We build radiotherapy equipment for hospitals and now need a self-shielded machine for radiosurgery of the head. Many of our customers have no room for a concrete vault.

1. A 3 MV beam with round fields of 4, 5, 7.5, 10, 12.5, 15, 20 and 25 mm at the target point, changed remotely.
2. The beam reaches the head from at least 60% of all directions, apart from those that the table blocks. Its rotary axes run at 6 degrees a second and never have to unwind.
3. The beam's centre stays within 1 mm of the target. The machine checks the patient's position by X-ray.
4. It stands in an ordinary treatment room and brings its own shielding. A radiation survey decides acceptance.
5. Patients weigh up to 135 kg and get on at no more than 700 mm above the floor. The head can be shifted 180 mm in height in all, and 90 mm each way sideways and lengthwise.
6. The site gives a pit 2,500 mm wide, 5,020 mm long and 900 mm deep, under a ceiling 2,850 mm above the floor. The machine rises no more than 2,400 mm above the floor, ceiling-hung equipment aside. The slab carries 32 t.
7. Supplies are three-phase 400 V, air at 8 bar and chilled water at 12 l/min, for 8 kW of heat.
8. Anything powered that closes on a person stops before it crushes. Staff can get the patient out within 40 seconds, with or without mains. One person can pull the table with 500 N.
9. We need 15 a year. This is a premium product: safety and accuracy come before price.
10. We are a heavy steel fabricator. Our grinder takes no more than 0.5 mm off a large ring, and we have no large boring mill. Work beyond us may be bought in.

---

**Shielding that follows the beam**

Without a vault, the machine must catch its own beam. A fixed shield would have to do that in every direction. At 0.72 m from the target, 70% of a sphere is 4.6 m², and 150 mm of tungsten over it weighs over 12 t. A shield that turns with the beam needs one plug: 160 mm across and 150 mm long, at 18 g/cm³, is 54 kg. A robot arm carrying the accelerator would still need the vault. So the accelerator rides inside a moving steel shield, with the plug always opposite.

**Two axes, 45 degrees apart**

Both axes cross at the target. The first lies along the patient, the second is tilted to it, and the beam is square to the second. With a tilt *a*, the beam covers sin *a* of all directions: 50% at 30 degrees, which fails, and 71% at 45. At 60 degrees the shield's rim, 900 mm in radius and 240 mm forward, would pass 900 cos 60 − 240 sin 60 = 242 mm from the patient's axis. The bed alone is 250 mm in half width. I take 45 degrees.

The source sits 450 mm from the target. That gives (1,000/450)², nearly five times the dose rate at one metre, and keeps the shield small.

**Turning 17 tonnes without unwinding**

The outer cage turns in a four-point slewing bearing on a floor-mounted ring; the inner shield turns in a second one in the cage. A pinion would need a smaller motor, but its mesh wears. Curved magnets on the cage pass two coil packs across a 2 mm gap, and a flat magnet ring does the same for the shield.

- First axis: 2 × 3,190 N × 1.11 m = 7,080 N m. Estimated need: 5,150 of bearing drag, 100 of unbalance and 1,000 to accelerate, 6,250 in all.
- Second axis: 2 × 2,200 N × 0.425 m = 1,870 N m, against 1,340 + 50 + 210 = 1,600.

The margins are 13 and 17%, and the drag must be measured. Spring-applied brakes hold both axes. Slip rings with water unions carry power, signals and cooling, so neither axis winds up a cable.

**Eight fields in one wheel**

Exchangeable cones would need someone to open the machine. An adjustable iris has many moving leaves in the tightest space. Instead, a tungsten wheel 150 mm across has eight channels right through it. Its centre is 328 mm from the target, so a channel's exit is 197/450 of its field: 10.9 mm for 25 and 1.75 mm for 4. The wide channels taper with the beam; the two narrowest are straight. A 50:1 strain-wave gear gives 4.8 N m, against an estimated 0.8.

**Closing the patient's end**

Scatter leaves along the patient, so that end needs steel too. A fixed trough, 38 mm thick, lies under the table. A half shell 51 mm thick turns over it to close and hides below it to open. A sliding hood would park its 983 mm of length where the patient gets on.

The shell plate weighs about 636 kg with its centre 0.30 m off axis, which asks 1,900 N m, plus about 80 for its end ring. The gearmotor gives 320 × 192/18 = 3,410 N m before losses; I rate it at 3,200.

A hinged end door would sweep the same floor. Mine sinks 900 mm into the pit. The leaf weighs 456 kg, and what moves with it brings the lift to 4,600 N. A 100 mm cylinder at 8 bar gives 6,280 N, or 5,780 after friction. A check valve holds the door if a hose fails, and a hand valve lowers it without power.

**A low table with a long reach**

A lifting column would need height under the bed. I stack two carts, with strokes of 820 and 750 mm, then tilt and swing the bed about its foot end. The head lies 2,153 mm from the tilt axis, so 5.4 degrees lifts it 202 mm. It lies 2,033 mm from the swing axis, so 2.85 degrees moves it 101 mm each way.

Full tilt draws the head back by 30 mm, and full swing by 3. A longer upper stroke would run the head board of a level, swung bed into the X-ray panel, and at the foot end the carts already stop only 26 mm apart, where fingers need 25. So the head's hollow lies close to the board's end instead. With the bed level, the carts could carry the head 123 mm past the target, and 123 − 33 = 90 mm stay with the bed raised and swung.

All four drives use the same 400 W braked motor and 16 × 5 ball screw. The tilt screw's 1,400 N works on a ramp that stands at 15 degrees at the top, on an arm of 0.555 m: 2,900 N m, against an estimated 2,570 with the heaviest patient. A second brake holds that screw if its coupling fails.

**Making big rings fifteen times a year**

Castings would need several large patterns, and every seat would need machining that we lack. I weld instead: bars and slabs rolled to half rings, plate flame-cut, spherical segments hot-pressed. Structural steel S355 serves for nearly all of it. The gimbals' bearing seats, which centre the races by spigots, are turned on an outside boring mill after welding; the shell's is ground.

The white covers are perforated aluminium, punched flat and then stretched to a sphere. At 30 to 60 pieces a year, the ring's bridge covers and scanner hoods don't pay for moulds, so they are printed in PA12. The tungsten pieces are bought to drawing; bearings, motors, guides, accelerator, imagers and the safety controller are bought too.

**Cables that move**

The motors that ride on the table have flat cables that roll in loops under the carts, out of reach. The lights' lead hangs in a sleeve at the table's side. One connector on the rear post takes power, signals and air, and cables run from there under the flooring.

**Assembly and service**

The ring is anchored first and takes its bearing. The cage, with the shield already inside, comes from the rear; the patient-side shield comes from the front and clamps the race between them. Coils and brakes slide in behind. Entry bracket, shell, covers, flooring, door and table follow. Cover panels come off by four screws each, and the cage's lid opens to the accelerator's supplies.

**Check against the brief**

1. Fields: met by geometry; dose profiles to be tested.
2. Directions: 71% before the table's share; met if the monitor's stops, told of below, leave 60%, which is to be worked out. Speed: 6 degrees a second, endless, if the drag is as estimated.
3. Accuracy of 1 mm: to be tested, once the run-out of both bearings and the flexing of cage and shield are added up. A tube on the cage and a panel in the shield take the X-ray images; how finely they place the head is to be tested too. The bed sags about 5 mm at the head under the heaviest patient; the tilt axis takes that out by the X-ray images. Four screws shift the collimator on to the target point.
4. Shielding: to be tested by survey. Before release, the dose behind every wall, gap and port must be calculated.
5. Table: met for height and shift. The mattress is 608 mm above the floor, of 700 allowed, and the head moves 202 mm in height and 101 mm each way sideways, of which 182 and 91 can be used while the gimbals turn. Lengthwise it moves 90 mm each way at every height. The controller uses the last 33 mm of stroke only as far as tilt and swing draw the head back, and at the other end it stops the table 7 mm short of the shut door. For 135 kg the tilt drive has about 13% in hand by estimate, to be tested; the strength of bed and carts still needs its sum.
6. Site: met. The flooring, 2,480 by 5,000 mm, and the door fit the pit, the ring's top is at 2,150 mm of 2,400, and the mass is about 27 t of 32.
7. Supplies: met. 8 kW in 12 l/min warms the water by about 10 K.
8. Crushing: to be tested. Between the chamber's liner and the table about 29 mm stay, and a wrap holds the patient's arms, as told below. The tilting bed comes down to 31 mm over the table's sides. That spares fingers, but a hand needs 100 mm by ISO 13854, so a guard must be added there. The table runs at 100 mm/s: 0.2 s of delay takes 20 of its edge's 25 mm, and whether it brakes in the other 5 is open. The shell's closing edge runs at 86 mm/s and should stop in 19 mm, the door in 16, within the 25 mm that their safety edges give. Release: met on paper with mains or the supply cabinet's battery. The shell takes 18 s, while the door sinks in 8, and the carts then take up to 16: 34 s in all, or about 22 from the treatment position if the table may leave while the shell still opens. By hand a crank would miss it, because the shell takes 53 turns. So a battery driver with a reaction arm comes with the machine, limited to the 30 N m that the floor socket's flexible shaft bears. At 200 turns a minute the shell opens in 16 s, which leaves 40 − 16 = 24 s to open the door's hand valve, set the driver on and pull the table out; the whole way out is to be timed. The pull of 500 N bends each leg of the handle with 250 × 135 / 785 = 43 MPa, yet to be set against the strength of the weld; whether it moves the table is to be tested.
9. Price: not costed. Fifteen a year: not shown without the hours in the shop and on the outside mill.
10. Shop limits: met for the gimbals' seats by work bought in. Rolled and welded rings this large warp by several millimetres, and the 0.5 mm that our grinder takes won't clean them up. So all that meets the gimbals' races, and the drum under the magnets, keeps 6 mm of stock through welding and is then turned on an outside boring mill. The shell's seat and the table's rail seats have only the grinder's 0.5 mm; whether they clean up is to be tested, and if not, they need the same stock and mill.

One more trade-off: with a head board as wide as the bed, and the table lowest and fully swung, the chamber's liner would clear it by an estimated 9 mm. The bed's sag could leave as little as 4 of those, and the liner would crush a hand over the edge. So the head board is 10 mm narrower on each side, and a safety-rated position monitor in the supply cabinet lets the gimbals turn only with the table clear of its lowest 20 mm and its last 10 each way, which the brief doesn't ask for. Together that draws the bed's edge in from 393 to 368 mm off the patient's axis, so about 4 + 25 = 29 mm stay with the sag: enough for fingers, while hands depend on the wrap.

The collimator can't clear the table at every angle. The monitor stops the gimbals 25 mm before the two meet, which costs some directions. It reads two heads on each gimbal and the safety-rated encoders of the table's motors. A wrap holds the patient's arms on the bed, and the gimbals turn only with its buckles shut. The buckles report by radio, and whether that gets out of the closed shell is to be tested; without it the gimbals stand still.

design.py (build123d, millimetres) builds the pieces and their assembly, and ends with product, the parts list, where each made piece names the folder of its shop programs. Its other words: bodies: what moves as one, the first standing still; joins: how the copies of a body hold; joints: a tree, each at 0 in the pose drawn; after: joints that move first; holds_by: the pair that keeps a setting, or hand, or load; stops: copies that meet at the end of a range; loops: pins that close a linkage; couples: gears, screws, belts and cables; cables: drawn only; order: each copy with the way it comes from, and how far; show: about six seconds of the product at work; stands: false if it is held, hung or bolted down; mounted: what a wall, door or bench holds; along: threaded on before the wire is fixed; in_place: wound, tied or threaded where it sits; carries: the load of its use; yearly: how many are made in a year; spec: the ratings, loads, sizes and flows of such a product; drives: what moves each axis; tools: tool points with their payload; unit: two parts of one bought reducer or screw. Part 1 of 7:

FILE: design.py
"""Z = 0 is the pit floor; the patient lies along y, head toward +y."""
from functools import cache
from math import acos, asin, atan2, cos, degrees, hypot, radians, sin, sqrt, tan

from build123d import *


# ---------------------------------------------------------------- sizes
DECK = 900                                  # room floor over the pit floor; the whole pit has the depth of the door's pocket
ISOCENTRE = DECK + 790
OBLIQUE_ANGLE = 45
SOURCE = 450                                # target to isocentre
ENTRY_DROP = 150                            # shell axis under the axial axis
IN_1, IN_2, IN_3, IN_4, IN_6 = 25.4, 50.8, 76.2, 101.6, 152.4       # stock plate
IN_QUARTER, IN_HALF, IN_3_QUARTERS, IN_1_HALF = 6.35, 12.7, 19.05, 38.1
RUNNING = 0.1                               # play inside bought bearings and guides
FIT_UP = 0.1                                # root gap of a weld
BEDDING, MAGNET_BEDDING = 0.08, 0.3         # epoxy under what is screwed to a machined round
# Stock on the shell's bearing seat and the rail seats, the most that the grinder takes. The gimbals' rings warp by more than this in rolling
#   and welding: their seats keep 6 until an outside boring mill turns them to the sizes drawn here. For that, wing plate, shield top and
#   motor ring are cut from plate at least 6 thicker than drawn
SEAT_STOCK = 0.5
GROUND_3, GROUND_4 = IN_3 - SEAT_STOCK, IN_4 - SEAT_STOCK
SPIGOT, SPIGOT_PLAY, LEAD_IN = 8, 0.08, 1   # centring spigots of the gimbal bearings
BUFFER = (20, 20, 10)                       # rubber mounts of the slip rings: diameter, height, M6 stud
GROMMET_WALL, LUG, HOSE_D = 3, (13, 1.5, 28), 12                    # earth lug: width, thickness, length

# ISO 261 coarse pitch, tap drill, ISO 273 medium clearance, DIN 974 counterbore, ISO 4762 head and key
THREADS = {3: (0.5, 2.5, 3.4, 6.5, 5.5, 2.5), 4: (0.7, 3.3, 4.5, 8, 7, 3), 5: (0.8, 4.2, 5.5, 10, 8.5, 4),
           6: (1, 5, 6.6, 11, 10, 5), 8: (1.25, 6.8, 9, 15, 13, 6), 10: (1.5, 8.5, 11, 18, 16, 8),
           12: (1.75, 10.2, 13.5, 20, 18, 10), 16: (2, 14, 17.5, 26, 24, 14), 20: (2.5, 17.5, 22, 33, 30, 17)}
CAP, BUTTON, SUNK, GRUB = "ISO4762", "ISO7380", "ISO10642", "ISO4026"

WEB_BORE, WEB_R, RING_R = 1180 + SEAT_STOCK, 1290, 1360
WEB_SEAT = WEB_BORE - BEDDING
RING_BACK, RING_FRONT = -210, 310
RING_NOSE, NOSE_R, RIM_END, RIM_WALL = 365, 1310, -39, 4            # the front rim slopes down to the white covers; both end under the flooring
RIM_SCREW_ANGLES, RIM_SCREW_INSET = (-28, 35, 70, 110, 145, 208), 50
RING_WIDTH = RING_FRONT - RING_BACK
RING_MIDDLE = (RING_FRONT + RING_BACK) / 2
POCKET_WIDTH, POCKET_FLOOR = 330, 300       # between the rims, at their top and on the ring
CHEEK_WIDTH = RING_WIDTH - 2 * IN_3
RING_EDGE, POCKET_EDGE = 36, 10
BRIDGE_AT, BRIDGE_LENGTH, BRIDGE_SLOPE, POCKET_CORNER = 15.5, 310, 40, 60       # its middle over the level; its ends slope into the pockets
BRIDGE_PLAY, BRIDGE_SCREWS, BRIDGE_BOSS = 0.5, (3.5, 90), (20, 8)               # screws: angle and place; boss: diameter and floor
FOOT_X, FOOT_INNER_X, FOOT_TOP, ARCH_TOP = 1070, 700, 790, 210
SOLE_LENGTH, ANCHOR_D, ANCHOR_X, ANCHOR_Y = 1520, 24, 125, (680, 420)      # M20 anchors
GUSSET_LENGTH, GUSSET_HEEL, GUSSET_TOE, CHEEK_HEIGHT = 480, 260, 100, 380
WING_Z, WING_Y, WING_ROOT, SCANNER_X = 1160, -RING_MIDDLE, 1181.8, 310
WING_ARM = ((0, 100), (250, 100), (375, 50))
HOOD_SECTIONS = ((62, 135, 72), (260, 130, 64), (375, 100, 44), (438, 32, 20))   # x, half width, height
HOOD_WALL, INSERT = 3.5, (6, 8)
SCANNER_D, SCANNER_HEIGHT, SCANNER_HOLES = 100, 70, 25

# Axial bearing, motor, scale and brakes
AXIAL_RACES, AXIAL_RACE_WIDTH = (1048, 1164, 1166, 1262), 70
AXIAL_INNER_CIRCLE, AXIAL_OUTER_CIRCLE = 1110, 1225
RACE_FRONT = RING_FRONT + AXIAL_RACE_WIDTH
CAGE_BORE, DRUM_R = 1060, 1100
MAGNET_THICK, AIR_GAP, MOTOR_BAND, MAGNET_COUNT = 18, 2, (90, 230), 12
COIL_ARC, COIL_ANGLES, COILS = 38, (250.5, 289.5), 6
SCALE_BAND, BRAKE_BAND = (55, 70), (-15, 45)
BRAKE_ANGLES, HEAD_ANGLES = (233, 307), (224, 316)
HEAD_SIZE, HEAD_HOLES, HEAD_GAP = (28, 40, 16), (17, 12), 1         # depth, width, height; holes from the face, from the middle
HEAD_SLOT = 3                                                       # a head is set to its gap on slots
HEAD_BLOCK = (1112, 70, 40)                                         # inner radius, width, height

RIB_R, RIB_PAD, RIB_END = 1140, 1150, 150
RIB_GAP = IN_2 / 2 + FIT_UP                 # petals and drum from the middle of a rib
CAGE_SEAT, CAGE_FLANGE_R, CAGE_FLANGE_WIDTH = CAGE_BORE + SEAT_STOCK, 1160, 70
DRUM_FRONT = RING_FRONT - CAGE_FLANGE_WIDTH
LUNE = 45
LOWER_PULL, UPPER_PULL = 45, 50             # the middle of a petal from the cage's meridian
LOWER_WINDOW, UPPER_WINDOW = (-387, 560, 300), (-243, 400, 205)     # base, apex, half width
STRAP_R, STRAP_THICK, STRAP_WIDTH = 1097.6, 15, 120
STRAP_START = degrees(asin(RIB_GAP / STRAP_R))
HUB_D = 260
TURRET_BORE, TURRET_R, TURRET_BASE, TURRET_TOP, TURRET_PORT = 570 + SEAT_STOCK, 640, 675, 1010, (50, 955)
LID_R = 620

# Oblique bearing, motor, scale and brake
SHIELD_TOP = 600
OBLIQUE_RACES, OBLIQUE_RACE_WIDTH = (490, 560, 562, 640), 65
OBLIQUE_INNER_CIRCLE, OBLIQUE_OUTER_CIRCLE, OBLIQUE_BOLTS = 525, 605, 18
MOTOR_RING_BORE, MOTOR_RING_Z = 375, 700
MOTOR_RING_THICK = IN_3_QUARTERS - SEAT_STOCK                       # its underside sets the air gap, and is turned with the bearing's seat
TRACK, TRACK_THICK, TRACK_SEGMENTS, FLAT_COIL_ARC = (380, 470), 16, 8, 112
OBLIQUE_SCALE_BAND, OBLIQUE_HEAD_ANGLES, OBLIQUE_HEAD_Z = (622, 634), (65, 115), 620
CENTRING_R = OBLIQUE_RACES[0] - SPIGOT_PLAY
CENTRING_BORE = CENTRING_R + SEAT_STOCK - 16
OBLIQUE_POST = (36, 40, MOTOR_RING_Z - OBLIQUE_HEAD_Z - HEAD_SIZE[2])
SLIP_D, SLIP_LENGTH = 180, 139

BARREL_BORE, SHIELD_RIM, BARREL_TOP = 900, -240, 260
DOME_BORE, DOME_WALL, DOME_PETALS, DOME_PULL, SHOULDER_R = 950, IN_3, 8, 23, 860
HEAD_HOLE, CAP_PLATE, CAP_LEG, CAP_LEG_X = 140, (145, 110), (30, 110, 62), 130      # the cables leave sideways under a cap
SHIELD_LIP, SHIELD_LIP_ARC = (76, 50), 146                          # covers the running gap, seen from the isocentre
# Everything opposite the collimator keeps 400 from the patient's axis at every angle, as liner and lip do: radius and height add up to 570 at least
STOP_REACH, STOP_FACE, STOP_BOLTS = 145, (215, 120), (180, 80)      # the block's lower edge under the beam; the plate that carries the core
CORE, CORE_PLAY, CORE_CIRCLE = (160, 150), 4, 50                    # tungsten, six tenth-value layers; the widest field is 75 across there
TRIM_BORE, TRIM_ARC, TRIM_AT, TRIM_LOW = 700, 21, 31, -125          # sectors that widen the beam stop, and balance the collimator
DOSE_MONITOR, DOSE_MONITOR_AT = (40, 30, 45), (170, -235)
CURTAIN, CURTAIN_X, CURTAIN_DROP, SCANNER_ANGLE = 290, -330, 62, (120, 60, 6, 100)   # the scanner's base; its plane lies 49 nearer the isocentre
CROWN_R, CROWN_SLOT = 620, 130
CEILING = SHIELD_TOP - GROUND_4 - IN_4
BLOCK_FACE, BLOCK_X, BLOCK_Y, LINAC_WELL, FEED_SLOT = 565, 231, 225, 200, 160
LINER_THICK, LINER_ARC, LINER_Z = 1.9, 134, (-50, CEILING + 90)
ROOF_FLAT, ROOF_PORT = 535, (60, 290)
SPEAKER_AT, MICROPHONE, MICROPHONE_AT = (-150, 420), (14, 22, 20), (90, 420)
# Two halves cover the collimator's flange, 3 over its bolts
HEAD_LINER, HEAD_LINER_BORE, HEAD_LINER_SEAM, LINER_SPACER = (238, -215, 225), 146, 1, (12, 40)      # half width and both ends; spacer
HEAD_LINER_SCREWS, HEAD_LINER_PORT = ((55, -195), (200, -20), (110, 195)), (190, -172)
PORT_ANGLE, PORT_Z, PORT_D, PORT_WALL, PORT_REACH = 38, 90, 140, 5, (590, 690)
MODULATOR, MODULATOR_FEET = (180, 130, 330), 155
HUB, HUB_X = (35, 70, 55), -285                                     # 24 V and network of the chamber
TOP_SLIP_D, TOP_SLIP_HEIGHT = 120, 170
KV_PANEL, MV_PANEL = (230, 30), (80, 40)
MAIN_BOARD, MAIN_BOARD_HOLES, MAIN_BOARD_Y, SPACER = (110, 80), (50, 35), -250, 12
MAIN_PLUGS = {"J1": (-49, 2), "J2": (-49, -14), "J4": (-30, 33), "J5": (-12, 34), "J6": (6, 34), "J7": (21, 34), "J8": (14, 22), "J9": (24, 22),
              "J11": (37, 34)}                     # first pins

TUBE_D, TUBE_WALL, TUBE_FRONT = 1280, 150, 1260
FLANGE_FACE = SHIELD_RIM - 10
FLANGE_R, FLANGE_NOSE, FLANGE_NOSE_R, FLANGE_EYES = 970, 725, 520, (50, 500)
TUBE_MITRE = (IN_3 - FLANGE_FACE) / sin(radians(OBLIQUE_ANGLE))     # where the slanted end crosses the axis
WING_R, WING_TOP, WING_PORT = 1160, -100, (40, 1035, 189)
WING_FRONT = RACE_FRONT + GROUND_3
KV_FOCUS, KV_PORT, KV_PORT_SPREAD = (0, -800, 660), 50, 24           # a rosette of seven drilled holes for one bore
KV_SHIELD, KV_SHIELD_HEEL, KV_SHIELD_TOE = (88, 190, 95), (135, 230), (70, 40)   # behind the focus: face, back, half height
WEIGHT_R, WEIGHT_ARC, WEIGHT_ANGLES = (700, 1040), 21.5, (232, 308)
GENERATOR_R, GENERATOR_ANGLES = 860, (202, 338)

# Collimator, measured from the isocentre toward the source
HOUSING_D, HOUSING_FLANGE_D, HOUSING_FLANGE, HOUSING_CIRCLE = 280, 366, 20, 162
DOME_JOINT, DOME_CENTRE, DOME_TIP, DOME_STEP = 430, 410, 308, (70, 365)
DOME_SCREWS, DOME_SINK, STEP_SCREWS = (94, 8), 16, (78, 86)
DOME_CAP, CAP_PLAY = (78, -56, -66), 0.1                            # the wheel goes in where the cap is: half width, where its ears start and end
CAP_CIRCLE, CAP_ANGLES, CAP_GRIP = 122, (10, 30, 50), 72
NOSE_D, NOSE_TIP, BEAM_HOLES = 60, SOURCE - 5, (3, 4.5)             # the holes in base and dome just pass the widest field
DOWEL, DOWEL_AT, DOWEL_PLAY, DOWEL_PRESS = (10, 30), (105, -20), 0.02, 0.01      # ISO 8734, m6
AIM_HOLE, AIM_LUG = 17.5, (186, 30, 25)                             # four screws shift the beam 2.7 each way; lug: radius, side, height
WASHER = (13, 35, 5)                        # DIN 6340, 350 HV: at the full shift it keeps 5.5 of seat, and 50 kN (100 N m) shears it with 180 MPa
LINAC_D, LINAC_END, LINAC_FLANGE_D, LINAC_CIRCLE = 130, 850, 180, 78
CHAMBER_WIDTH, CHAMBER_ENDS, CHAMBER_THICK, CHAMBER_LEAD, MIRROR = 70, (-75, 25), 10, (8, 8), 9      # leads: x, groove
CHAMBER_PLAY, MIRROR_WELL = 0.5, 14
WHEEL_AT, WHEEL_D, WHEEL_HALF, WHEEL_RIM, WHEEL_CUP, WHEEL_HUB = 328, 150, 18, 30, 66, 80
POCKET_Y, POCKET_GAP, POCKET_R, TAPE = (-18.5, 32), 1, 10, 1
FIELDS, FOCAL_SPOT = (25, 4, 20, 5, 15, 7.5, 12.5, 10), 1.2         # at the isocentre; on the target
# A channel widens with the beam, from its entry to its exit; every other one points the opposite way
CHANNELS = [(field * (SOURCE - WHEEL_AT - WHEEL_D / 2) / SOURCE + FOCAL_SPOT, field * (SOURCE - WHEEL_AT + WHEEL_D / 2) / SOURCE) for field in FIELDS]
CHANNEL_STEP, LEAST_TAPER = 180 + 180 / len(FIELDS), 1              # a channel that would widen by less is eroded straight
SHAFT_D, SHAFT_ENDS, FLAT = 12, (12, 85), 0.8                       # set screws bear on flats
SHAFT_FLAT, SHAFT_FLAT_LENGTH = SHAFT_D / 2 - FLAT, 11
SHAFT_PRESS, SHAFT_PLAY, BUSH_PRESS, HUB_PLAY = 0.04, 0.1, 0.05, 0.2
BUSH_D, BUSH_FLANGE, BUSH_PLAY = 18, (24, 3), 0.14                  # pressing it in closes the bore by 0.04
COUPLING_D, COUPLING_ENDS = 32, (73.2, 98)
BRACKET_Y, BRACKET_SIZE, BRACKET_WALL = 106, (70, 34, 64), 6
GEAR_SIZE, GEAR_LENGTH, GEAR_HOLES, GEAR_PILOT, GEAR_RATIO = 56, 50, 22, 26, 50
SMALL_MOTOR, SMALL_MOTOR_LENGTH = 40, 85
LASER_Y, LASER_D, LASER_BEAM, LASER_HOLE = 165, 16, DOME_JOINT - CHAMBER_THICK - MIRROR / 2, 5
WHEEL_HEAD_X, WHEEL_HEAD_HEIGHT, WHEEL_HEAD_FACE = 40, 26, 3         # the bevelled face reads the tape from 1.3 away

ENTRY_RING, ENTRY_RING_THICK = (1172, 1262), 90
SPHERE_Z = 450                              # centre of the bracket's arms and of the covers
ARM_ANGLES, ARM_TIP = (90, 220, 320), 700
PLATE_BACK = TUBE_FRONT + 10 + SEAT_STOCK
PLATE_FRONT = PLATE_BACK + GROUND_4         # ground after welding, for the shell's bearing
PLATE_R, TAIL_WIDTH, TAIL_END = 620, 330, 945
TROUGH_BORE, TROUGH_ARC, TROUGH_END = 390, 196, 2490
TROUGH_PORT = (36, 24, 33)                  # cable ways into the trough: diameter, angle from the bottom, depth

# Shell and its drive
SHELL_RACES, SHELL_RACE_WIDTH, SHELL_RACE_STEP = (432, 492, 494), 75, 10
SHELL_INNER_CIRCLE, SHELL_OUTER_CIRCLE, SHELL_BOLTS = 462, 544, 24
MODULE, RING_TEETH, PINION_TEETH, BACKLASH, PRESSURE_ANGLE = 6, 192, 18, 0.4, 20
ROOT_FILLET = ((2.8, 0.1), (1, 0.9), (0.2, 2), (0, 2.9))             # as the hob leaves it: height over the root, degrees off the flank
PINION_DROP = MODULE * (RING_TEETH + PINION_TEETH) / 2
PINION_BORE, PINION_WIDTH, KEY_WIDTH, KEY_HEIGHT, KEY_LENGTH, KEYWAY = 32, 70, 10, 8, 56, 19.3       # DIN 6885
NECK_D, GEARMOTOR_FLANGE = 122, 140
SHELL_R, SHELL_ARC = 520, 188
SHELL_FLANGE, SHELL_END_BORE = (476, 565), 434
SHELL_EYES = (495, 58)                      # M12 holes for lifting eyes: radius, angle from the middle
SHELL_BACK = PLATE_FRONT + SHELL_RACE_STEP + SHELL_RACE_WIDTH
SWITCH_ANGLES, SWITCH_POST, LOBE = (82, 98, 106), (30, 40, 88), (12, 24)     # one switch for open, two for shut
SWITCH_R = SHELL_FLANGE[1] + LOBE[0] + 40
EDGE_HEIGHT, SHELL_EDGE, DOOR_EDGE = 36, (478, 512), (70, 8, 43)             # safety edges, 25 of overtravel: radii; half arc and depths
RECEIVER, RECEIVER_AT = (20, 35, 30), (650, 68)
CRANK_AT, CRANK_SOCKET = (-760, -1900), (24, 90, 50, 60)                     # socket, flange, body, depth
HAND_INPUT, HAND_SHAFT_D = (40, 80, 72), 28                                  # boss on the gear's last stage: diameter, behind the flange, reach

# Covers: five bands of perforated panels on a sphere, between four dark hoops
COVER_R, PANEL_THICK = 1305, 1.21
COVER_BACK, HOOP_LATITUDES, COVER_FRONT = -3.6, (10.2, 24.2, 36.8, 46.9), 53.6
GORE, PANEL_GAP = 45, 1.5
GORES = [270 + GORE * k for k in range(1, 8)]                       # the lowest gore is open, under the floor
SEAMS = [GORE * (k + 0.5) for k in range(8)]
HOOP_WIDTH, HOOP_THICK = 50, 5                                      # in lengths of one gore, which meet on the ribs
HOOP_HALF = degrees((HOOP_WIDTH / 2 + PANEL_GAP) / COVER_R)
BANDS = list(zip((COVER_BACK, *[a + HOOP_HALF for a in HOOP_LATITUDES]), (*[a - HOOP_HALF for a in HOOP_LATITUDES], COVER_FRONT)))
MESH_HOLE, MESH_PITCH, MESH_MARGIN = 12, 18, 5                      # square holes; the plain rim along a hoop
PANEL_SCREW = (11, 22)                                              # from the seam and from the band's edge
SIGHT_D, SIGHT_AT = 80, (-12, 41.8)                                 # a round opening on each side: from the panel's middle, latitude
COVER_RIB_WIDTH, COVER_RIB_THICK, COVER_RIB_END, COVER_RIB_KNEE, COVER_RIB_TAB = 40, 8, 53.3, 20, 45
COVER_RIB_R = COVER_R - PANEL_THICK - 0.18 - COVER_RIB_THICK / 2
RIB_SPACER_D = (9, 16)
RIB_SPACER = COVER_RIB_R - COVER_RIB_THICK / 2 - ENTRY_RING[1]

# Luminous portal
PORTAL_BACK = SPHERE_Z + (COVER_RIB_R - COVER_RIB_KNEE) * sin(radians(COVER_RIB_END)) + COVER_RIB_KNEE + COVER_RIB_THICK / 2
PORTAL_R, COLLAR_THICK, COLLAR_HEIGHT, PORTAL_PLATE_THICK, PORTAL_PLATE_BORE, PORTAL_SCREW_R = 768, 6, 16, 4.76, 570, 742      # the collar lies inside the diffuser
DIFFUSER_HEIGHT, DIFFUSER_WALL, DIFFUSER_BORE, DIFFUSER_DRAFT = 124, 3, 528, 3       # one skin from the opening down to the covers
DIFFUSER_SHOULDER, DIFFUSER_LIP, DIFFUSER_SCREW_Z = 66, 16, 9.5
PORTAL_PORT = (30, 728, -35)                                        # cable way: diameter, radius, angle
LED_RING = (-135, 602, 12)                                          # centre, radius, width
STOP_BUTTON_ANGLES, STOP_BUTTON_Z, STOP_THREAD = (10, 1, -9), 40, 22         # IEC 60947-5-1, M22 x 1.5
BUTTON_CAPS = ((70, 46), (32, 34), (44, 34))                        # knob, release and stop button: diameter and height
STOP_HOLE, STOP_PIN, STOP_BARREL, CONTACT_BLOCK = 22.5, (3.2, 15), 18, (40, 30, 40)       # the pin keeps it from turning

# Size 20 profile guides (ISO 12090) and 16 x 5 ball screws with 60 mm servomotors
RAIL_WIDTH, RAIL_HEIGHT, GUIDE_HEIGHT = 20, 17.5, 30
RAIL_PITCH, RAIL_SHOULDER, SHOULDER_HEIGHT = 60, RAIL_WIDTH / 2 + 0.05, 3     # a cart's rail lies against a shoulder or a row of pins
RUNNER, RUNNER_HOLES = (78, 63), (20, 26.5)
SCREW_D, LEAD, SCREW_HEIGHT, NUT, NUT_HOLES = 16, 5, 31, (50, 52, 64), (15, 18)
SUPPORT_LENGTH, SUPPORT_FOOT, TAIL_LENGTH = 100, (36, 8), 20
SERVO, SERVO_LENGTH, SERVO_CIRCLE = 60, 135, 70
COUPLING_AT, COUPLING_SCREWS = 50, ((6, 9), (7, 27))                # each set screw: the radius of its shaft, its place

TROUGH_AXIS = ISOCENTRE - ENTRY_DROP
DRIVE_SEAT, RAIL_SEAT, LOWER_RAIL_X = (90, 10), (22, 16, 24), 115   # rail seat: inward, outward, height
DRIVE_SEAT_Z = round(TROUGH_AXIS - sqrt(TROUGH_BORE ** 2 - (DRIVE_SEAT[0] / 2) ** 2), 1) + 0.05
SEAT_BEVEL, BEVEL_DEPTH = degrees(asin((LOWER_RAIL_X + 6) / TROUGH_BORE)), 6     # a rail's seat lies on the trough with this face
RAIL_PIN, RAIL_PIN_Y = (5, 16), (-540, -180, 180, 540)              # ISO 8734
CART_Z = DRIVE_SEAT_Z + DRIVE_SEAT[1] + NUT[2]
CART_ENDS, CART_HALF = (-3300, -2100), 200
CART_LENGTH = CART_ENDS[1] - CART_ENDS[0]
LOWER_STROKE, LOWER_NUT_Y, LOWER_RUNNERS = 820, -2445, (-2425, -2185)
BEAM_SECTION = ((180, 0), (240, 0), (270, 29), (270, 41), (180, 41))
CABLE_NOTCH = (45, 84, 50)                                          # two in the cart's head end: both sides, depth
# The motors that ride on the table have flat, self-supporting chain cables, 3.5 x 16. They roll under the carts, out of reach, on 9 times their thickness
FLAT_CABLE, CABLE_LANES, LOWER_LOOP_Y, UPPER_LOOP_Y = 3.5, (55, 73), -2190, -2980
DECK_PORT, MOTOR_PORT, LIGHT_PORT = 30, (-170, -2800), (226, -3700)         # cable ways through the deck: diameter and places
TRAY_ENDS, SIDE_LOOP_Y = (-2650, -2150), -2900                      # the loop at the side runs on to a tray that fits the trough
SIDE_LOOP = (285, 1298, 55, 18)             # it hangs free in a sleeve: x, its lowest point, its radius, the sleeve's diameter
TRAY_SECTION = ((270, 31), (274, 35), (274, 55), (300, 55), (304, 62), (304, 72), (301, 72), (301, 63), (298, 58), (271, 58), (271, 41), (270, 40))
UPPER_RAIL_X, UPPER_STROKE, UPPER_NUT_Y, UPPER_RUNNERS = 215, 750, -2980, (-3240, -3000)
CART_TOP = CART_Z + IN_1
TABLE_Z = CART_TOP + BEAM_SECTION[-1][1] + GUIDE_HEIGHT
TABLE_TOP = TABLE_Z + IN_1
RISER = TABLE_Z - CART_TOP - NUT[2]
TABLE_ENDS, TABLE_HALF, SIDE_BOX = (-3840, -2450), 270, (20, 70, 3)
DECK_HALF, EDGE_STRIP, STRIP_SCREWS = 267, 1.9, (20, 300, 5)       # strips cover the deck's cut edges; screws: first, pitch, count
# The keels always lie 4 over the lower cart's floor, and that floor is cut back where the end plate goes: every gap that closes stays 25 at least
KEEL_X, KEEL_DEPTH, KEEL_LENGTH, END_THICK = 150, 67, 870, 9.53
END_DEPTH, END_BOX = 96, 36                                         # the foot end hangs as low as the cart's floor, in whose recess it stops
CART_RECESS, TABLE_EDGE = 272, (140, 60)                            # safety edge inside the end plate: half length, height
HANDLE_X, HANDLE_Y, HANDLE_HEIGHT, HANDLE_D, HANDLE_BEND = 150, -3815, 135, 20, 50
PIVOT_Y, PIVOT_HEIGHT, PIVOT_D, PITCH_RANGE = -3600, 30, 16, 5.4
PITCH_RAIL_X, PITCH_RAIL_LENGTH, PITCH_STROKE, ROLLER_ARM, ROLLER_RISE = 75, 420, 300, 855, 40
ROLLER_COLLAR, ROLLER_SHANK = 0.6, 10
ROLLERS = {"Pitch": (22, 12, 10, 1, 23), "Yaw": (19, 11, 8, 1.25, 20)}       # KRV22 and KR19: diameter, width, stud, its pitch and length
PITCH_BRAKE = (50, 20)                                              # on the screw's tail
ROLLER_PLAY, RAMP_OVERRUN = 0.1, 6
PIVOT_BUSH_D, PIVOT_FLANGE, PIVOT_PLAY, PIVOT_THREAD = 22, (30, 2), 0.08, 18
CARRIAGE_HALF, CARRIAGE_TOP, CARRIAGE_GAP = 110, 52, 38
RAMP_X, RAMP_START, RAMP_END, RAMP_UNDER, PITCH_PLATE_Z, PITCH_PLATE_LENGTH = 111.5, 525, 925, 28, 34, 470
YAW_Y, YAW_RANGE = 120, 2.85                                        # from the pivot
YAW_RACES, YAW_HEIGHT, YAW_CIRCLES, YAW_BOLTS = (40, 61, 62, 82.5), 22, (48.5, 74), 10       # RU124X: the inner ring is tapped
YAW_SHIM, YAW_SINK = 1.21, 5.4                                      # its rings are flush, so each has a shim
YAW_DRIVE_Y, YAW_PIN_X, YAW_STROKE, YAW_SLOT, SHELF_Z, SHELF_X = 995, 60, 97, 32, -24, (-130, 160)
YAW_RAIL_Y, YAW_RAIL_LENGTH, YAW_CARRIAGE, YAW_CARRIAGE_TOP = 80, 180, (32, -28, 118), 50    # from the screw; carriage: half length, both ends
BED_Z = PITCH_PLATE_Z + IN_HALF + YAW_HEIGHT + 2 * YAW_SHIM
PAD_Y, PAD_LENGTH, PAD_SCREW_Y, RAMP_TOP = 898, 50, 13, BED_Z - IN_QUARTER - 0.05
BED_THICK, BED_OUTLINE = IN_1_HALF, ((120, -240), (250, 280), (240, 1280))         # from the yaw axis
BOARD_LAP, BOARD_OUTLINE = 200, ((240, 1280), (240, 1740), (110, 1860), (110, 2130))
BOARD_BEVEL = 30                            # the head board's lower edges pass liner and beam stop with the table low and swung aside
MATTRESS, HEAD_AT, HEAD_HEIGHT = 20, 2033, 110
HEAD_REACH = 123                            # upper stroke left with the head on the target; full tilt and swing draw the head back by 33 of it
WRAP, WRAP_AT, BUCKLE = (440, 600, 6), 1300, (60, 40, 16)           # folded: width, length, thickness; buckle: width, length, top
MASK_CLAMP, MASK_CLAMP_AT = (22, 160, 16), (97, HEAD_AT - 50)

DOOR_R, DOOR_STROKE, DOOR_BOTTOM, DOOR_BACK = 540, 900, 6, -TROUGH_END - 10
DOOR_FRONT, DOOR_EYE = DOOR_BACK - IN_2, TROUGH_AXIS - DOOR_STROKE
DOOR_GAP, SILL, SILL_SCREWS = 5, (60, 40, 6, 1200), (170, 500)      # the raised leaf still reaches 34 down behind the sill, so nothing gets under it
DOOR_SWITCH_AT, FLAG, FLAG_X = (182, 945), (20, 30, 70), 232        # a switch is made only in the last 20 of the stroke
DOOR_VALVE, DOOR_VALVE_AT = (20, 50, 40), (-105, -2790)
DOOR_RAIL_X, DOOR_RAIL_LENGTH, DOOR_RAIL_Z, DOOR_RUNNER_Z = 170, 1080, 602, (1006, 1096)
UPRIGHT, BRACE, DOOR_BASE = (90, 1135), (330, 880), (260, 400)
CYLINDER_Y, CYLINDER_BORE, CYLINDER_SIZE, CYLINDER_LENGTH, PISTON_ROD, PISTON = -2612, 100, 110, 1054, 25, (45, 40)   # ISO 15552
LUG_Z, LUG_WIDTH = IN_1 + CYLINDER_LENGTH + 51, 120
GUARD_THICK, GUARD_BEND, GUARD_FOOT = 2.28, 10, 4.76
GUARD_HALF, GUARD_FRONT, GUARD_DEPTH, GUARD_HEIGHT, GUARD_DIP = 600, -2675, 180, 390, (520, 265)
HOSE_PORT = (50, -120, 110)                 # diameter and place of the air hoses' way
GUARD_SLOT = (45, 60, 225, 22)              # round each corner: along the front, along the side, height, width
COWL_HALF, COWL_DEPTH, COWL_SIDE, COWL_CROWN, COWL_BEND = 255, 183, 205, 261, 10

# Pit flooring
PIT_HALF, PIT_FRONT, PIT_REAR, FLOOR_THICK = 1240, -3100, 1900, 9.53
FLOOR_SEAMS, FLOOR_GAP = (DOOR_BACK + 10, -1300, 700), 2
COVER_CLEARING, CAGE_CLEARING, RING_CLEARING = 1051, 945, (1112, 1030)
KERB, KERB_ARC, KERB_SCREW_R = (951, 1051, 150, 6), 76, 985         # toe guard round the cage: radii, height, wall
FLOOR_BOX, FLOOR_BEAM_X, FLOOR_BRACKET = (80, 80, 6), 1200, 460
LEG_Y, CROSS_BEAM_Y = (-3060, -1400, 600, 1860), (-3060, -2450, -1620, 1100, 1860, -2730)
FRAME_CLEARING = 250                        # round the door's frame; a bracket carries the front panel on each side of the leaf
FLOOR_SCREW_Y = (-3000, -2560, -2400, -1380, -1220, -300, 620, 780, 1800)

# Rear post
POST, POST_HEIGHT, POST_FOOT, POST_PORT = (120, 60, 8), ISOCENTRE + 100, 130, 50
STOP_PLUGS = {"J1": (-28, -31), "J5": (-14, -31), "J2": (12, -31)}  # first pins
CONTROLLER, CONTROLLER_Z, SOCKET_PITCH, SOCKET = (55, 100, 45), 665, (26, 50), (14, 8)       # safety controller, with four rows of four M12 sockets
STOP_PORT_Z, STOP_HOOD, STOP_HOOD_WALL = 510, (44, 65, 35), 2       # hood: half width, half length, depth
REAR_SHELF, REAR_SCANNER_X = (180, 120), 125
WATER_Z, WATER_THREAD, EARTH_Z = 130, 20, 190
INLET_HOLES, INLET_OPENING = (35, 74), (41, 60)                     # size 48B
INLET_Z, INLET_PLATE, STOP_BOARD_Z, STOP_BOARD, STOP_BOARD_HOLES = 330, (200, IN_QUARTER), 660, (80, 90), (35, 40)

# Ceiling pendant
PENDANT_AT, PENDANT, PENDANT_RIM, PENDANT_CORNER, SCREEN = (0, -3350, 2810), (440, 350), 14, 50, (280, 36)
POD, POD_TOP, POD_ROOM, POD_WALL, PENDANT_LEAD = (70, 58, 44), 178, 44, 4, 6   # houses the stop button behind the rim
POD_EAR, PENDANT_SCREWS = (24, 32, 50, 64, 10), (-112, -98, 68, 82)              # an ear on each side of the button: four x, height
CEILING_Z, PENDANT_ELBOW, PENDANT_WRIST, PENDANT_ARM_X = 3750, (-3570, 3270), (-3390, 3065), -115
ARM_SECTION, ARM_PIN, ARM_SPIGOT = (64, 92, 14), 20, (44, 40)       # the spring arm: width, depth, edge
KNUCKLE, COLUMN, CANOPY = (88, 56, 64), (70, 104, 80, 120, 10), (260, 70)       # width, half length, height over the pin; tube, bell, its height, collar, its height
WRIST_POST = (56, 72, 30)                   # diameter; its swivel ring's diameter and height

# ---------------------------------------------------------------- frames and places
AXIAL = Pos(0, 0, ISOCENTRE) * Rot(90, 0, 0)                        # y up, z toward the table
OBLIQUE = AXIAL * Rot(-90 - OBLIQUE_ANGLE, 0, 0) * Rot(0, 0, 180)   # z up and rearward, y toward the linac
BEAM = OBLIQUE * Location(Plane((0, 0, 0), (-1, 0, 0), (0, 1, 0)))  # z toward the source, y along the oblique axis
ENTRY = AXIAL * Pos(0, -ENTRY_DROP, 0)
OVER = Rot(180, 0, 0)
UP, DOWN, FRONT, REAR, NEAR, FAR = [0, 0, 1], [0, 0, -1], [0, -1, 0], [0, 1, 0], [1, 0, 0], [-1, 0, 0]
SIDES = (1, -1)
STAGES = {"Lower": LOWER_STROKE, "Upper": UPPER_STROKE, "Pitch": PITCH_STROKE, "Yaw": YAW_STROKE}
PLACES, BODY, SCREWS, GROMMETS = {}, {}, {}, {}
# Sets that are further copies of another piece
SAME = {"Core screw": "Beam stop bolt", "Microphone screw": "Speaker screw", "Chamber hub screw": "Chamber scanner screw", "Head liner grommet": "Roof grommet",
        "Light grommet": "Deck grommet", "Door switch screw": "Shell switch screw", "Door valve screw": "Valve screw", "Sill screw": "Kerb screw",
        "Floor ledger": "Floor bracket", "Controller screw": "Inlet screw", "Cage earth lug": "Earth lug", "Shield earth lug": "Earth lug",
        "Cage earth screw": "Earth screw", "Shield earth screw": "Earth screw", **{f"{stage} set screw": "Coupling set screw" for stage in STAGES}}


def place(name, body, *where):
    PLACES[name], BODY[name] = list(where), body


def screws(name, body, standard, d, length, grip, where):
    """A set of equal screws, each with its origin under the head; grip is what the head clamps."""
    place(name, body, *where)
    SCREWS[name] = (standard, d, length, grip)


def grommets(name, body, d, wall, *where):
    """Snap-in grommets for a hole of diameter d; z points away from the wall, on the side that they go in from."""
    place(name, body, *where)
    GROMMETS[name] = (d, wall)


def earth(name, body, *where):
    """Earth points, each a ring lug under a screw of its own on bare metal; the wire leaves along x."""
    place(f"{name} lug", body, *where)
    screws(f"{name} screw", body, CAP, 6, 10, LUG[1], [at * Pos(0, 0, LUG[1]) for at in where])


def around(count, first=0):
    return [first + 360 * k / count for k in range(count)]


def polar(r, angle, z=0):
    return Rot(0, 0, angle) * Pos(r, 0, z)


def radial(r, angle, z=0):
    return polar(r, angle, z) * Rot(0, 90, 0)


def on_sphere(longitude, latitude, r):
    return Rot(0, 0, longitude) * Rot(0, 90 - latitude, 0) * Pos(0, 0, r)


def corners(x, y, z=0):
    return [Pos(i * x, j * y, z) for i in SIDES for j in SIDES]


def point(frame, *xyz):
    return [round(v, 3) for v in (frame * Pos(*xyz)).position] if xyz else point(frame, 0, 0, 0)


def way(frame, *xyz):
    return [round(v, 5) + 0.0 for v in ((frame * Pos(*xyz)).position - frame.position).normalized()]


place("Sole", "frame", *[Pos(s * (FOOT_X + FOOT_INNER_X) / 2, -RING_MIDDLE, 0) for s in SIDES])
place("Cradle", "frame", *[AXIAL * Pos(0, -ISOCENTRE, z) for z in (RING_BACK, RING_FRONT - IN_3)])
place("Foot cheek", "frame", *[Pos(0, -RING_MIDDLE, IN_3) * Rot(0, 0, a) * Pos(FOOT_X - 40, 0, 0) * Rot(0, 0, 90) * Rot(90, 0, 0) * Pos(0, 0, -IN_1) for a in (0, 180)])
place("Foot gusset", "frame", *[sole * Rot(0, 0, a) * Pos(RING_WIDTH / 2, 0, IN_3) * Rot(90, 0, 0) for sole in PLACES["Sole"] for a in (90, -90)])
place("Ring web top", "frame", AXIAL * Pos(0, 0, RING_BACK))
place("Ring web bottom", "frame", AXIAL * Pos(0, 0, RING_BACK) * Rot(0, 0, 180))
place("Front rim cover", "frame", AXIAL)
place("Rear rim cover", "frame", AXIAL)
screws("Rim screw", "frame", CAP, 6, 16, RIM_WALL + BEDDING,
       [AXIAL * radial(WEB_R + BEDDING + RIM_WALL, a, z) for z in (RING_FRONT - RIM_SCREW_INSET, RING_BACK + RIM_SCREW_INSET) for a in RIM_SCREW_ANGLES])
place("Bridge cover", "frame", *[AXIAL * Pos(0, 0, RING_MIDDLE) * Rot(0, 0, a) * half for a in (BRIDGE_AT, 180 - BRIDGE_AT) for half in (Location(), OVER)])
screws("Bridge screw", "frame", CAP, 6, 20, BRIDGE_BOSS[1] + BEDDING,
       [half * radial(WEB_R + BEDDING + BRIDGE_BOSS[1], BRIDGE_SCREWS[0], s * BRIDGE_SCREWS[1]) for half in PLACES["Bridge cover"] for s in SIDES])
WINGS = [Pos(0, WING_Y, WING_Z) * Rot(0, 0, a) * Pos(WING_ROOT, 0, 0) for a in (0, 180)]
place("Wing arm", "frame", *WINGS)
place("Wing hood", "frame", *WINGS)
place("Zone scanner", "frame", *[wing * Pos(SCANNER_X, 0, 0) * OVER for wing in WINGS])
HOOD_BOSSES = [Pos(x, s * 70, 0) for x in (130, 235) for s in SIDES]
screws("Zone scanner screw", "frame", CAP, 5, 20, IN_HALF, [wing * Pos(SCANNER_X, s * SCANNER_HOLES, IN_HALF) for wing in WINGS for s in SIDES])
screws("Hood screw", "frame", CAP, 5, 20, IN_HALF, [wing * boss * OVER for wing in WINGS for boss in HOOD_BOSSES])
place("Hood insert", "frame", *[screw * Pos(0, 0, -IN_HALF) for screw in PLACES["Hood screw"]])

place("Axial outer race", "frame", AXIAL * Pos(0, 0, RING_FRONT))
place("Axial inner race", "cage", AXIAL * Pos(0, 0, RING_FRONT))
screws("Outer race bolt", "frame", CAP, 20, 80, 48,
       [AXIAL * polar(AXIAL_OUTER_CIRCLE, a, RACE_FRONT - 22) for a in around(36, 5) if a % 30 != 15])
screws("Inner race bolt", "cage", CAP, 20, 80, 48, [AXIAL * polar(AXIAL_INNER_CIRCLE, a, RACE_FRONT - 22) for a in around(24, 7.5)[:12]])
place("Axial coil pack", "frame", *[AXIAL * Rot(0, 0, a) for a in COIL_ANGLES])
place("Axial brake", "frame", *[AXIAL * Rot(0, 0, a) for a in BRAKE_ANGLES])
place("Axial head block", "frame", *[AXIAL * polar(HEAD_BLOCK[0], a, SCALE_BAND[0] - 0.5 - HEAD_BLOCK[2]) for a in HEAD_ANGLES])
place("Axial read head", "frame", *[AXIAL * polar(DRUM_R + 1 + HEAD_GAP, a, SCALE_BAND[0] - 0.5) for a in HEAD_ANGLES])
screws("Axial head screw", "frame", CAP, 4, 20, 11.5, [head * Pos(HEAD_HOLES[0], s * HEAD_HOLES[1], 11.5) for head in PLACES["Axial read head"] for s in SIDES])
WEB_GRIP = WEB_R - WEB_BORE
screws("Coil bolt", "frame", CAP, 12, 130, WEB_GRIP,
       [AXIAL * radial(WEB_R, a + k, sum(MOTOR_BAND) / 2) for a in COIL_ANGLES for k in (-13, -4, 4, 13)])
screws("Brake bolt", "frame", CAP, 12, 130, WEB_GRIP,
       [AXIAL * radial(WEB_R, a + 3 * s, sum(BRAKE_BAND) / 2) for a in BRAKE_ANGLES for s in SIDES])
screws("Head block bolt", "frame", CAP, 12, 130, WEB_GRIP,
       [AXIAL * radial(WEB_R, a + s, SCALE_BAND[0] - 0.5 - HEAD_BLOCK[2] / 2) for a in HEAD_ANGLES for s in SIDES])

def lune(angle):
    """z points at this angle from the top of the cage toward its tip."""
    return AXIAL * Rot(-90 - angle, 0, 0)


MERIDIAN = AXIAL * Location(Plane((0, 0, 0), (0, 1, 0), (-1, 0, 0)))
place("Cage flange top", "cage", AXIAL * Pos(0, 0, DRUM_FRONT))
place("Cage flange bottom", "cage", AXIAL * Pos(0, 0, DRUM_FRONT) * Rot(0, 0, 180))
place("Cage drum", "cage", *[AXIAL * Pos(0, 0, -RIB_GAP + FIT_UP) * Rot(0, 0, a) for a in (-90, 90)])
place("Lower petal", "cage", *[lune(LUNE * k) * Rot(0, 0, a) * Rot(0, LOWER_PULL, 0) for k in (3.5, 2.5) for a in (0, 180)])
place("Upper petal right", "cage", *[lune(LUNE * k) * Rot(0, 0, a) * Rot(0, UPPER_PULL, 0) for k, a in ((0.5, 0), (1.5, 180))])
place("Upper petal left", "cage", *[lune(LUNE * k) * Rot(0, 0, a) * Rot(0, UPPER_PULL, 0) for k, a in ((0.5, 180), (1.5, 0))])
place("Cage rib", "cage", *[lune(LUNE * k) * Rot(90, 0, 0) for k in (3, 2)])
place("Short rib", "cage", *[lune(LUNE) * Rot(0, 0, a) * Rot(90, 0, 0) for a in (0, 180)])
place("Cage strap", "cage", *[MERIDIAN * Rot(0, 0, LUNE * k + STRAP_START) for k in (3, 2)])
place("Cage hub", "cage", lune(2 * LUNE) * Pos(0, 0, RIB_PAD))
place("Turret", "cage", OBLIQUE * Pos(0, 0, TURRET_BASE))
grommets("Turret grommet", "cage", TURRET_PORT[0], 15, OBLIQUE * radial(TURRET_R, 270, TURRET_PORT[1]))
place("Motor ring", "cage", OBLIQUE * Pos(0, 0, MOTOR_RING_Z))
place("Turret lid", "cage", OBLIQUE * Pos(0, 0, TURRET_TOP))
screws("Lid screw", "cage", BUTTON, 8, 20, IN_QUARTER, [OBLIQUE * polar(LID_R - 20, a, TURRET_TOP + IN_QUARTER) for a in around(8, 22.5)])
place("Axial magnet", "cage", *[AXIAL * Rot(0, 0, a) for a in around(MAGNET_COUNT, 15)])
screws("Axial magnet screw", "cage", CAP, 8, 25, MAGNET_THICK - 9,
       [magnet * radial(DRUM_R + MAGNET_THICK - 9, a, sum(MOTOR_BAND) / 2) for magnet in PLACES["Axial magnet"] for a in (-10, 0, 10)])
place("Axial scale", "cage", AXIAL * Pos(0, 0, SCALE_BAND[0]))

MOTOR_RING_TOP = MOTOR_RING_Z + MOTOR_RING_THICK
place("Oblique outer race", "cage", OBLIQUE * Pos(0, 0, TURRET_BASE - OBLIQUE_RACE_WIDTH))
place("Oblique inner race", "shield", OBLIQUE * Pos(0, 0, SHIELD_TOP))
place("Oblique scale", "shield", OBLIQUE * Pos(0, 0, OBLIQUE_SCALE_BAND[0]))
screws("Turret bolt", "cage", CAP, 16, 70, 47, [OBLIQUE * polar(OBLIQUE_OUTER_CIRCLE, a, TURRET_BASE - 47) * OVER for a in around(OBLIQUE_BOLTS)])
screws("Shield bolt", "shield", CAP, 16, 70, 47, [OBLIQUE * polar(OBLIQUE_INNER_CIRCLE, a, SHIELD_TOP + 47) for a in around(OBLIQUE_BOLTS)])
place("Oblique coil pack", "cage", *[OBLIQUE * Rot(0, 0, a) for a in (0, 180)])
place("Oblique brake", "cage", OBLIQUE * Rot(0, 0, 270))
place("Oblique drive", "cage", OBLIQUE * polar(440, 90, MOTOR_RING_TOP))
place("Oblique read head", "cage", *[OBLIQUE * polar(OBLIQUE_RACES[0] - 1.5 - HEAD_GAP, a, OBLIQUE_HEAD_Z + HEAD_SIZE[2]) * Rot(0, 180, 0) for a in OBLIQUE_HEAD_ANGLES])
place("Oblique head post", "cage", *[head * Pos(HEAD_HOLES[0] + 6, 0, 0) * OVER for head in PLACES["Oblique read head"]])
screws("Oblique head screw", "cage", CAP, 4, 20, 11.5, [head * Pos(HEAD_HOLES[0], s * HEAD_HOLES[1], 11.5) for head in PLACES["Oblique read head"] for s in SIDES])
screws("Head post screw", "cage", CAP, 6, 30, MOTOR_RING_THICK,
       [post * Pos(0, s * 11, OBLIQUE_POST[2] + MOTOR_RING_THICK) for post in PLACES["Oblique head post"] for s in SIDES])
screws("Oblique coil screw", "cage", CAP, 10, 35, MOTOR_RING_THICK,
       [pack * polar(sum(TRACK) / 2, a, MOTOR_RING_TOP) for pack in PLACES["Oblique coil pack"] for a in (-48, -16, 16, 48)])
screws("Oblique brake screw", "cage", CAP, 10, 35, MOTOR_RING_THICK, [PLACES["Oblique brake"][0] * polar(sum(TRACK) / 2, 7 * s, MOTOR_RING_TOP) for s in SIDES])
screws("Oblique drive screw", "cage", CAP, 6, 16, 4, [PLACES["Oblique drive"][0] * at for at in corners(35, 102, 4)])
earth("Cage earth", "cage", OBLIQUE * polar(470, 230, MOTOR_RING_TOP) * Rot(0, 0, 90))
SLIP_RING = PLACES["Cage hub"][0] * Pos(0, 0, IN_2)
place("Axial slip rotor", "cage", SLIP_RING)
place("Axial slip stator", "frame", SLIP_RING)

screws("Slip rotor screw", "cage", CAP, 8, 25, 12, [SLIP_RING * polar(SLIP_D / 2 + 18, a, 12) for a in around(4, 45)])

ROOF = OBLIQUE * Pos(0, 0, CEILING - LINER_THICK)
STOP = BEAM * Rot(0, 180, 0)
place("Shield barrel", "shield", *[OBLIQUE * Pos(0, 0, SHIELD_RIM) * Rot(0, 0, a) for a in (0, 180)])
place("Shield petal", "shield", *[OBLIQUE * on_sphere(a, DOME_PULL, 0) for a in around(DOME_PETALS, 180 / DOME_PETALS)])
place("Shield shoulder", "shield", *[OBLIQUE * Pos(0, 0, SHIELD_TOP - IN_4) * Rot(0, 0, a) for a in (0, 180)])
place("Shield top", "shield", OBLIQUE * Pos(0, 0, SHIELD_TOP - GROUND_4))
place("Shield crown", "shield", OBLIQUE * Pos(0, 0, CEILING))
place("Linac block", "shield", BEAM * Pos(0, 0, BLOCK_FACE))
place("Backscatter block", "shield", BEAM * Pos(0, 0, BLOCK_FACE + IN_6))
STOP_SEAT = BLOCK_FACE + IN_6
place("Beam stop face", "shield", STOP * Pos(0, 0, STOP_SEAT - IN_1))
screws("Beam stop bolt", "shield", SUNK, 10, 45, IN_1, [PLACES["Beam stop face"][0] * at * OVER for at in corners(*STOP_BOLTS)])
place("Beam stop core", "shield", STOP * Pos(0, 0, STOP_SEAT))
screws("Core screw", "shield", SUNK, 10, 45, IN_1, [PLACES["Beam stop face"][0] * polar(CORE_CIRCLE, a) * OVER for a in around(4, 45)])
place("Beam stop back", "shield", *[STOP * Pos(0, 0, STOP_SEAT + z) for z in (IN_3, 0)])
place("Trim weight", "shield", *[OBLIQUE * Pos(0, 0, TRIM_LOW + k * IN_6) * Rot(0, 0, 270 + s * TRIM_AT) for k in (1, 0) for s in SIDES])
place("Shield lip", "shield", *[OBLIQUE * Pos(0, 0, SHIELD_RIM) * Rot(0, 0, a - SHIELD_LIP_ARC / 2) for a in (0, 180)])
place("Centring ring", "shield", OBLIQUE * Pos(0, 0, SHIELD_TOP))
place("Liner right", "shield", OBLIQUE * Pos(0, 0, LINER_Z[0]))
place("Liner left", "shield", OBLIQUE * Pos(0, 0, LINER_Z[0]))
place("Liner roof", "shield", ROOF)
grommets("Roof grommet", "shield", ROOF_PORT[0], LINER_THICK, ROOF * Pos(0, ROOF_PORT[1], 0) * OVER)
PORTS = [OBLIQUE * radial(PORT_REACH[0], 90 - s * PORT_ANGLE, PORT_Z) for s in SIDES]
place("Port sleeve", "shield", *PORTS)
place("Port lamp", "shield", *[port * Pos(0, 0, 70) for port in PORTS])
screws("Liner screw", "shield", BUTTON, 6, 12, LINER_THICK,
       [OBLIQUE * radial(CROWN_R + FIT_UP + LINER_THICK, a + k, CEILING + 30) for a in (0, 180) for k in (-60, -20, 20, 60)])
screws("Roof screw", "shield", BUTTON, 6, 12, LINER_THICK, [ROOF * polar(CROWN_R - 40, a) * OVER for a in around(6)])
place("kV panel", "shield", ROOF * OVER)
screws("kV panel screw", "shield", CAP, 8, 25, 6 + LINER_THICK, [ROOF * OVER * at for at in corners(KV_PANEL[0] + 14, 180, 6)])
place("MV detector", "shield", PLACES["Beam stop face"][0] * OVER)
screws("MV detector screw", "shield", CAP, 6, 16, 4, [PLACES["MV detector"][0] * at for at in corners(MV_PANEL[0] + 12, MV_PANEL[0] - 20, 4)])
SCANNER_SEAT = ROOF * Pos(CURTAIN_X, CURTAIN, -CURTAIN_DROP) * Rot(90, 0, 0)
place("Scanner bracket", "shield", ROOF * Pos(CURTAIN_X, CURTAIN, 0) * Rot(0, 90, 0))
screws("Scanner bracket screw", "shield", CAP, 6, 20, SCANNER_ANGLE[2] + LINER_THICK,
       [ROOF * Pos(CURTAIN_X + s * 40, CURTAIN + 40, -SCANNER_ANGLE[2]) * OVER for s in SIDES])
place("Chamber scanner", "shield", SCANNER_SEAT)
screws("Chamber scanner screw", "shield", CAP, 5, 14, SCANNER_ANGLE[2], [SCANNER_SEAT * Pos(s * SCANNER_HOLES, 0, -SCANNER_ANGLE[2]) * OVER for s in SIDES])
place("Speaker", "shield", ROOF * Pos(*SPEAKER_AT) * OVER)
screws("Speaker screw", "shield", CAP, 4, 12, 3 + LINER_THICK, [PLACES["Speaker"][0] * Pos(s * 52, 0, 3) for s in SIDES])
place("Microphone", "shield", ROOF * Pos(*MICROPHONE_AT) * OVER)
screws("Microphone screw", "shield", CAP, 4, 12, 3 + LINER_THICK, [PLACES["Microphone"][0] * Pos(0, s * (MICROPHONE[1] + 7), 3) for s in SIDES])
LINER_BACK = BLOCK_FACE - LINER_SPACER[1]
place("Head liner", "shield", BEAM * Pos(0, 0, LINER_BACK - LINER_THICK), BEAM * Pos(0, 0, LINER_BACK) * Rot(0, 180, 0))
place("Liner spacer", "shield", *[BEAM * Pos(s * x, y, BLOCK_FACE) * OVER for s in SIDES for x, y in HEAD_LINER_SCREWS])
screws("Head liner screw", "shield", BUTTON, 6, 55, LINER_SPACER[1] + LINER_THICK, [at * Pos(0, 0, LINER_SPACER[1] + LINER_THICK) for at in PLACES["Liner spacer"]])
grommets("Head liner grommet", "shield", ROOF_PORT[0], LINER_THICK,
         *[BEAM * Pos(s * HEAD_LINER_PORT[0], HEAD_LINER_PORT[1], LINER_BACK - LINER_THICK) * OVER for s in SIDES])
HEAD_TOP = OBLIQUE * Pos(0, 0, SHIELD_TOP)
place("Oblique magnet", "shield", *[HEAD_TOP * Rot(0, 0, a) for a in around(TRACK_SEGMENTS)])
screws("Oblique magnet screw", "shield", CAP, 8, 20, TRACK_THICK - 9,
       [magnet * polar(sum(TRACK) / 2, 13 * s, TRACK_THICK - 9) for magnet in PLACES["Oblique magnet"] for s in SIDES])
place("Modulator", "shield", HEAD_TOP)
screws("Modulator screw", "shield", CAP, 10, 25, 8, [HEAD_TOP * at for at in corners(MODULATOR[0] + 16, 100, 8)])
place("Chamber hub", "shield", HEAD_TOP * Pos(HUB_X, 0, 0))
screws("Chamber hub screw", "shield", CAP, 5, 14, 4, [PLACES["Chamber hub"][0] * Pos(0, s * (HUB[1] + 8), 4) for s in SIDES])
place("Cap leg", "shield", *[HEAD_TOP * Pos(s * CAP_LEG_X, 0, 0) for s in SIDES])
place("Hole cap", "shield", HEAD_TOP * Pos(0, 0, CAP_LEG[2]))
screws("Cap bolt", "shield", CAP, 12, 160, CAP_LEG[2] + IN_3, [HEAD_TOP * at for at in corners(CAP_LEG_X, 35, CAP_LEG[2] + IN_3)])
place("Dose monitor", "shield", *[HEAD_TOP * Pos(s * DOSE_MONITOR_AT[0], DOSE_MONITOR_AT[1], 0) for s in SIDES])
screws("Dose monitor screw", "shield", CAP, 4, 12, 4, [unit * Pos(s * (DOSE_MONITOR[0] + 8), 0, 4) for unit in PLACES["Dose monitor"] for s in SIDES])
place("Magnetron", "shield", HEAD_TOP * Pos(0, 230, 0))
screws("Magnetron screw", "shield", CAP, 8, 20, 6, [PLACES["Magnetron"][0] * at for at in corners(114, 45, 6)])
place("Collimator board", "shield", HEAD_TOP * Pos(0, MAIN_BOARD_Y, SPACER))
place("Main board spacer", "shield", *[HEAD_TOP * Pos(0, MAIN_BOARD_Y, 0) * at for at in corners(*MAIN_BOARD_HOLES)])
screws("Main board screw", "shield", CAP, 3, 20, SPACER + 1.6, [at * Pos(0, 0, SPACER + 1.6) for at in PLACES["Main board spacer"]])
earth("Shield earth", "shield", HEAD_TOP * Pos(280, -40, 0) * Rot(0, 0, -90))
TOP_SLIP = HEAD_TOP * Pos(0, 0, MODULATOR[2])
place("Oblique slip rotor", "shield", TOP_SLIP)
place("Oblique slip stator", "cage", TOP_SLIP)
screws("Top rotor screw", "shield", CAP, 6, 20, 10, [TOP_SLIP * Pos(s * 115, 0, 10) for s in SIDES])
place("Top buffer", "cage", *[OBLIQUE * polar(TOP_SLIP_D / 2 + 15, a, TURRET_TOP - BUFFER[1]) for a in around(4, 45)])
screws("Top stator screw", "cage", BUTTON, 6, 12, IN_QUARTER, [OBLIQUE * polar(TOP_SLIP_D / 2 + 15, a, TURRET_TOP + IN_QUARTER) for a in around(4, 45)])

place("Shield tube", "cage", AXIAL * Pos(0, 0, TUBE_MITRE) * Rot(0, 0, 90))
KV_BEAM = PLACES["Shield tube"][0].inverse() * AXIAL * Location(Plane(KV_FOCUS, (1, 0, 0), -Vector(KV_FOCUS)))
KV_HOLES = [KV_BEAM, *[KV_BEAM * polar(KV_PORT_SPREAD, a) for a in around(6)]]
place("Shield flange", "cage", OBLIQUE * Pos(0, 0, FLANGE_FACE - IN_3), OBLIQUE * Pos(0, 0, FLANGE_FACE) * Rot(0, 180, 0))
place("Wing plate", "cage", AXIAL * Pos(0, 0, RACE_FRONT))
screws("Shield clamp bolt", "cage", CAP, 20, 180, GROUND_3 + AXIAL_RACE_WIDTH, [AXIAL * polar(AXIAL_INNER_CIRCLE, 193 + 14 * k, WING_FRONT) for k in range(12)])
place("Counterweight", "cage", *[AXIAL * Pos(0, 0, WING_FRONT) * Rot(0, 0, a) for a in WEIGHT_ANGLES])
screws("Counterweight bolt", "cage", CAP, 20, 180, IN_6, [weight * polar(sum(WEIGHT_R) / 2, 6 * s, IN_6) for weight in PLACES["Counterweight"] for s in SIDES])
place("kV tube", "cage", AXIAL * Pos(0, KV_FOCUS[1], WING_FRONT))
screws("kV tube screw", "cage", CAP, 10, 30, 15, [PLACES["kV tube"][0] * at for at in corners(70, 105, 15)])
place("kV shield", "cage", PLACES["kV tube"][0] * Location(Plane.YZ))
screws("kV shield bolt", "cage", CAP, 16, 70, KV_SHIELD_TOE[1], [PLACES["kV tube"][0] * Pos(s * 45, -KV_SHIELD_HEEL[1] - 32, KV_SHIELD_TOE[1]) for s in SIDES])
place("kV generator", "cage", *[AXIAL * polar(GENERATOR_R, a, WING_FRONT) for a in GENERATOR_ANGLES])
screws("kV generator screw", "cage", CAP, 8, 20, 6, [tank * at for tank in PLACES["kV generator"] for at in corners(144, 55, 6)])

WHEEL = BEAM * Pos(0, 0, WHEEL_AT) * Rot(-90, 0, 0)                 # z along the wheel's shaft, y toward the isocentre
DOME_FACE = BEAM * Pos(0, 0, DOME_TIP) * OVER
place("Collimator base", "shield", BEAM * Pos(0, 0, DOME_JOINT))
place("Collimator dome", "shield", BEAM * Pos(0, 0, DOME_JOINT) * Rot(0, 180, 0))
place("Dome cap", "shield", *PLACES["Collimator dome"])
screws("Dome cap screw", "shield", CAP, 6, 90, CAP_GRIP, [BEAM * polar(CAP_CIRCLE, 270 + s * a, DOME_JOINT - CAP_GRIP) * OVER for s in SIDES for a in CAP_ANGLES])
place("Linac", "shield", BEAM * Pos(0, 0, BLOCK_FACE))
place("Ion chamber", "shield", BEAM * Pos(0, 0, DOME_JOINT) * Rot(0, 180, 0))
place("Beam mirror", "shield", PLACES["Ion chamber"][0] * Pos(0, 0, CHAMBER_THICK))
place("Dome dowel", "shield", *[BEAM * Pos(s * DOWEL_AT[0], DOWEL_AT[1], DOME_JOINT) for s in SIDES])
place("Collimator washer", "shield", *[BEAM * polar(HOUSING_CIRCLE, a, BLOCK_FACE - HOUSING_FLANGE) * OVER for a in around(8, 22.5)])
screws("Collimator bolt", "shield", CAP, 12, 50, HOUSING_FLANGE + WASHER[2], [at * Pos(0, 0, WASHER[2]) for at in PLACES["Collimator washer"]])
place("Aiming lug", "shield", *[BEAM * polar(AIM_LUG[0], a, BLOCK_FACE) * OVER for a in around(4, 45)])
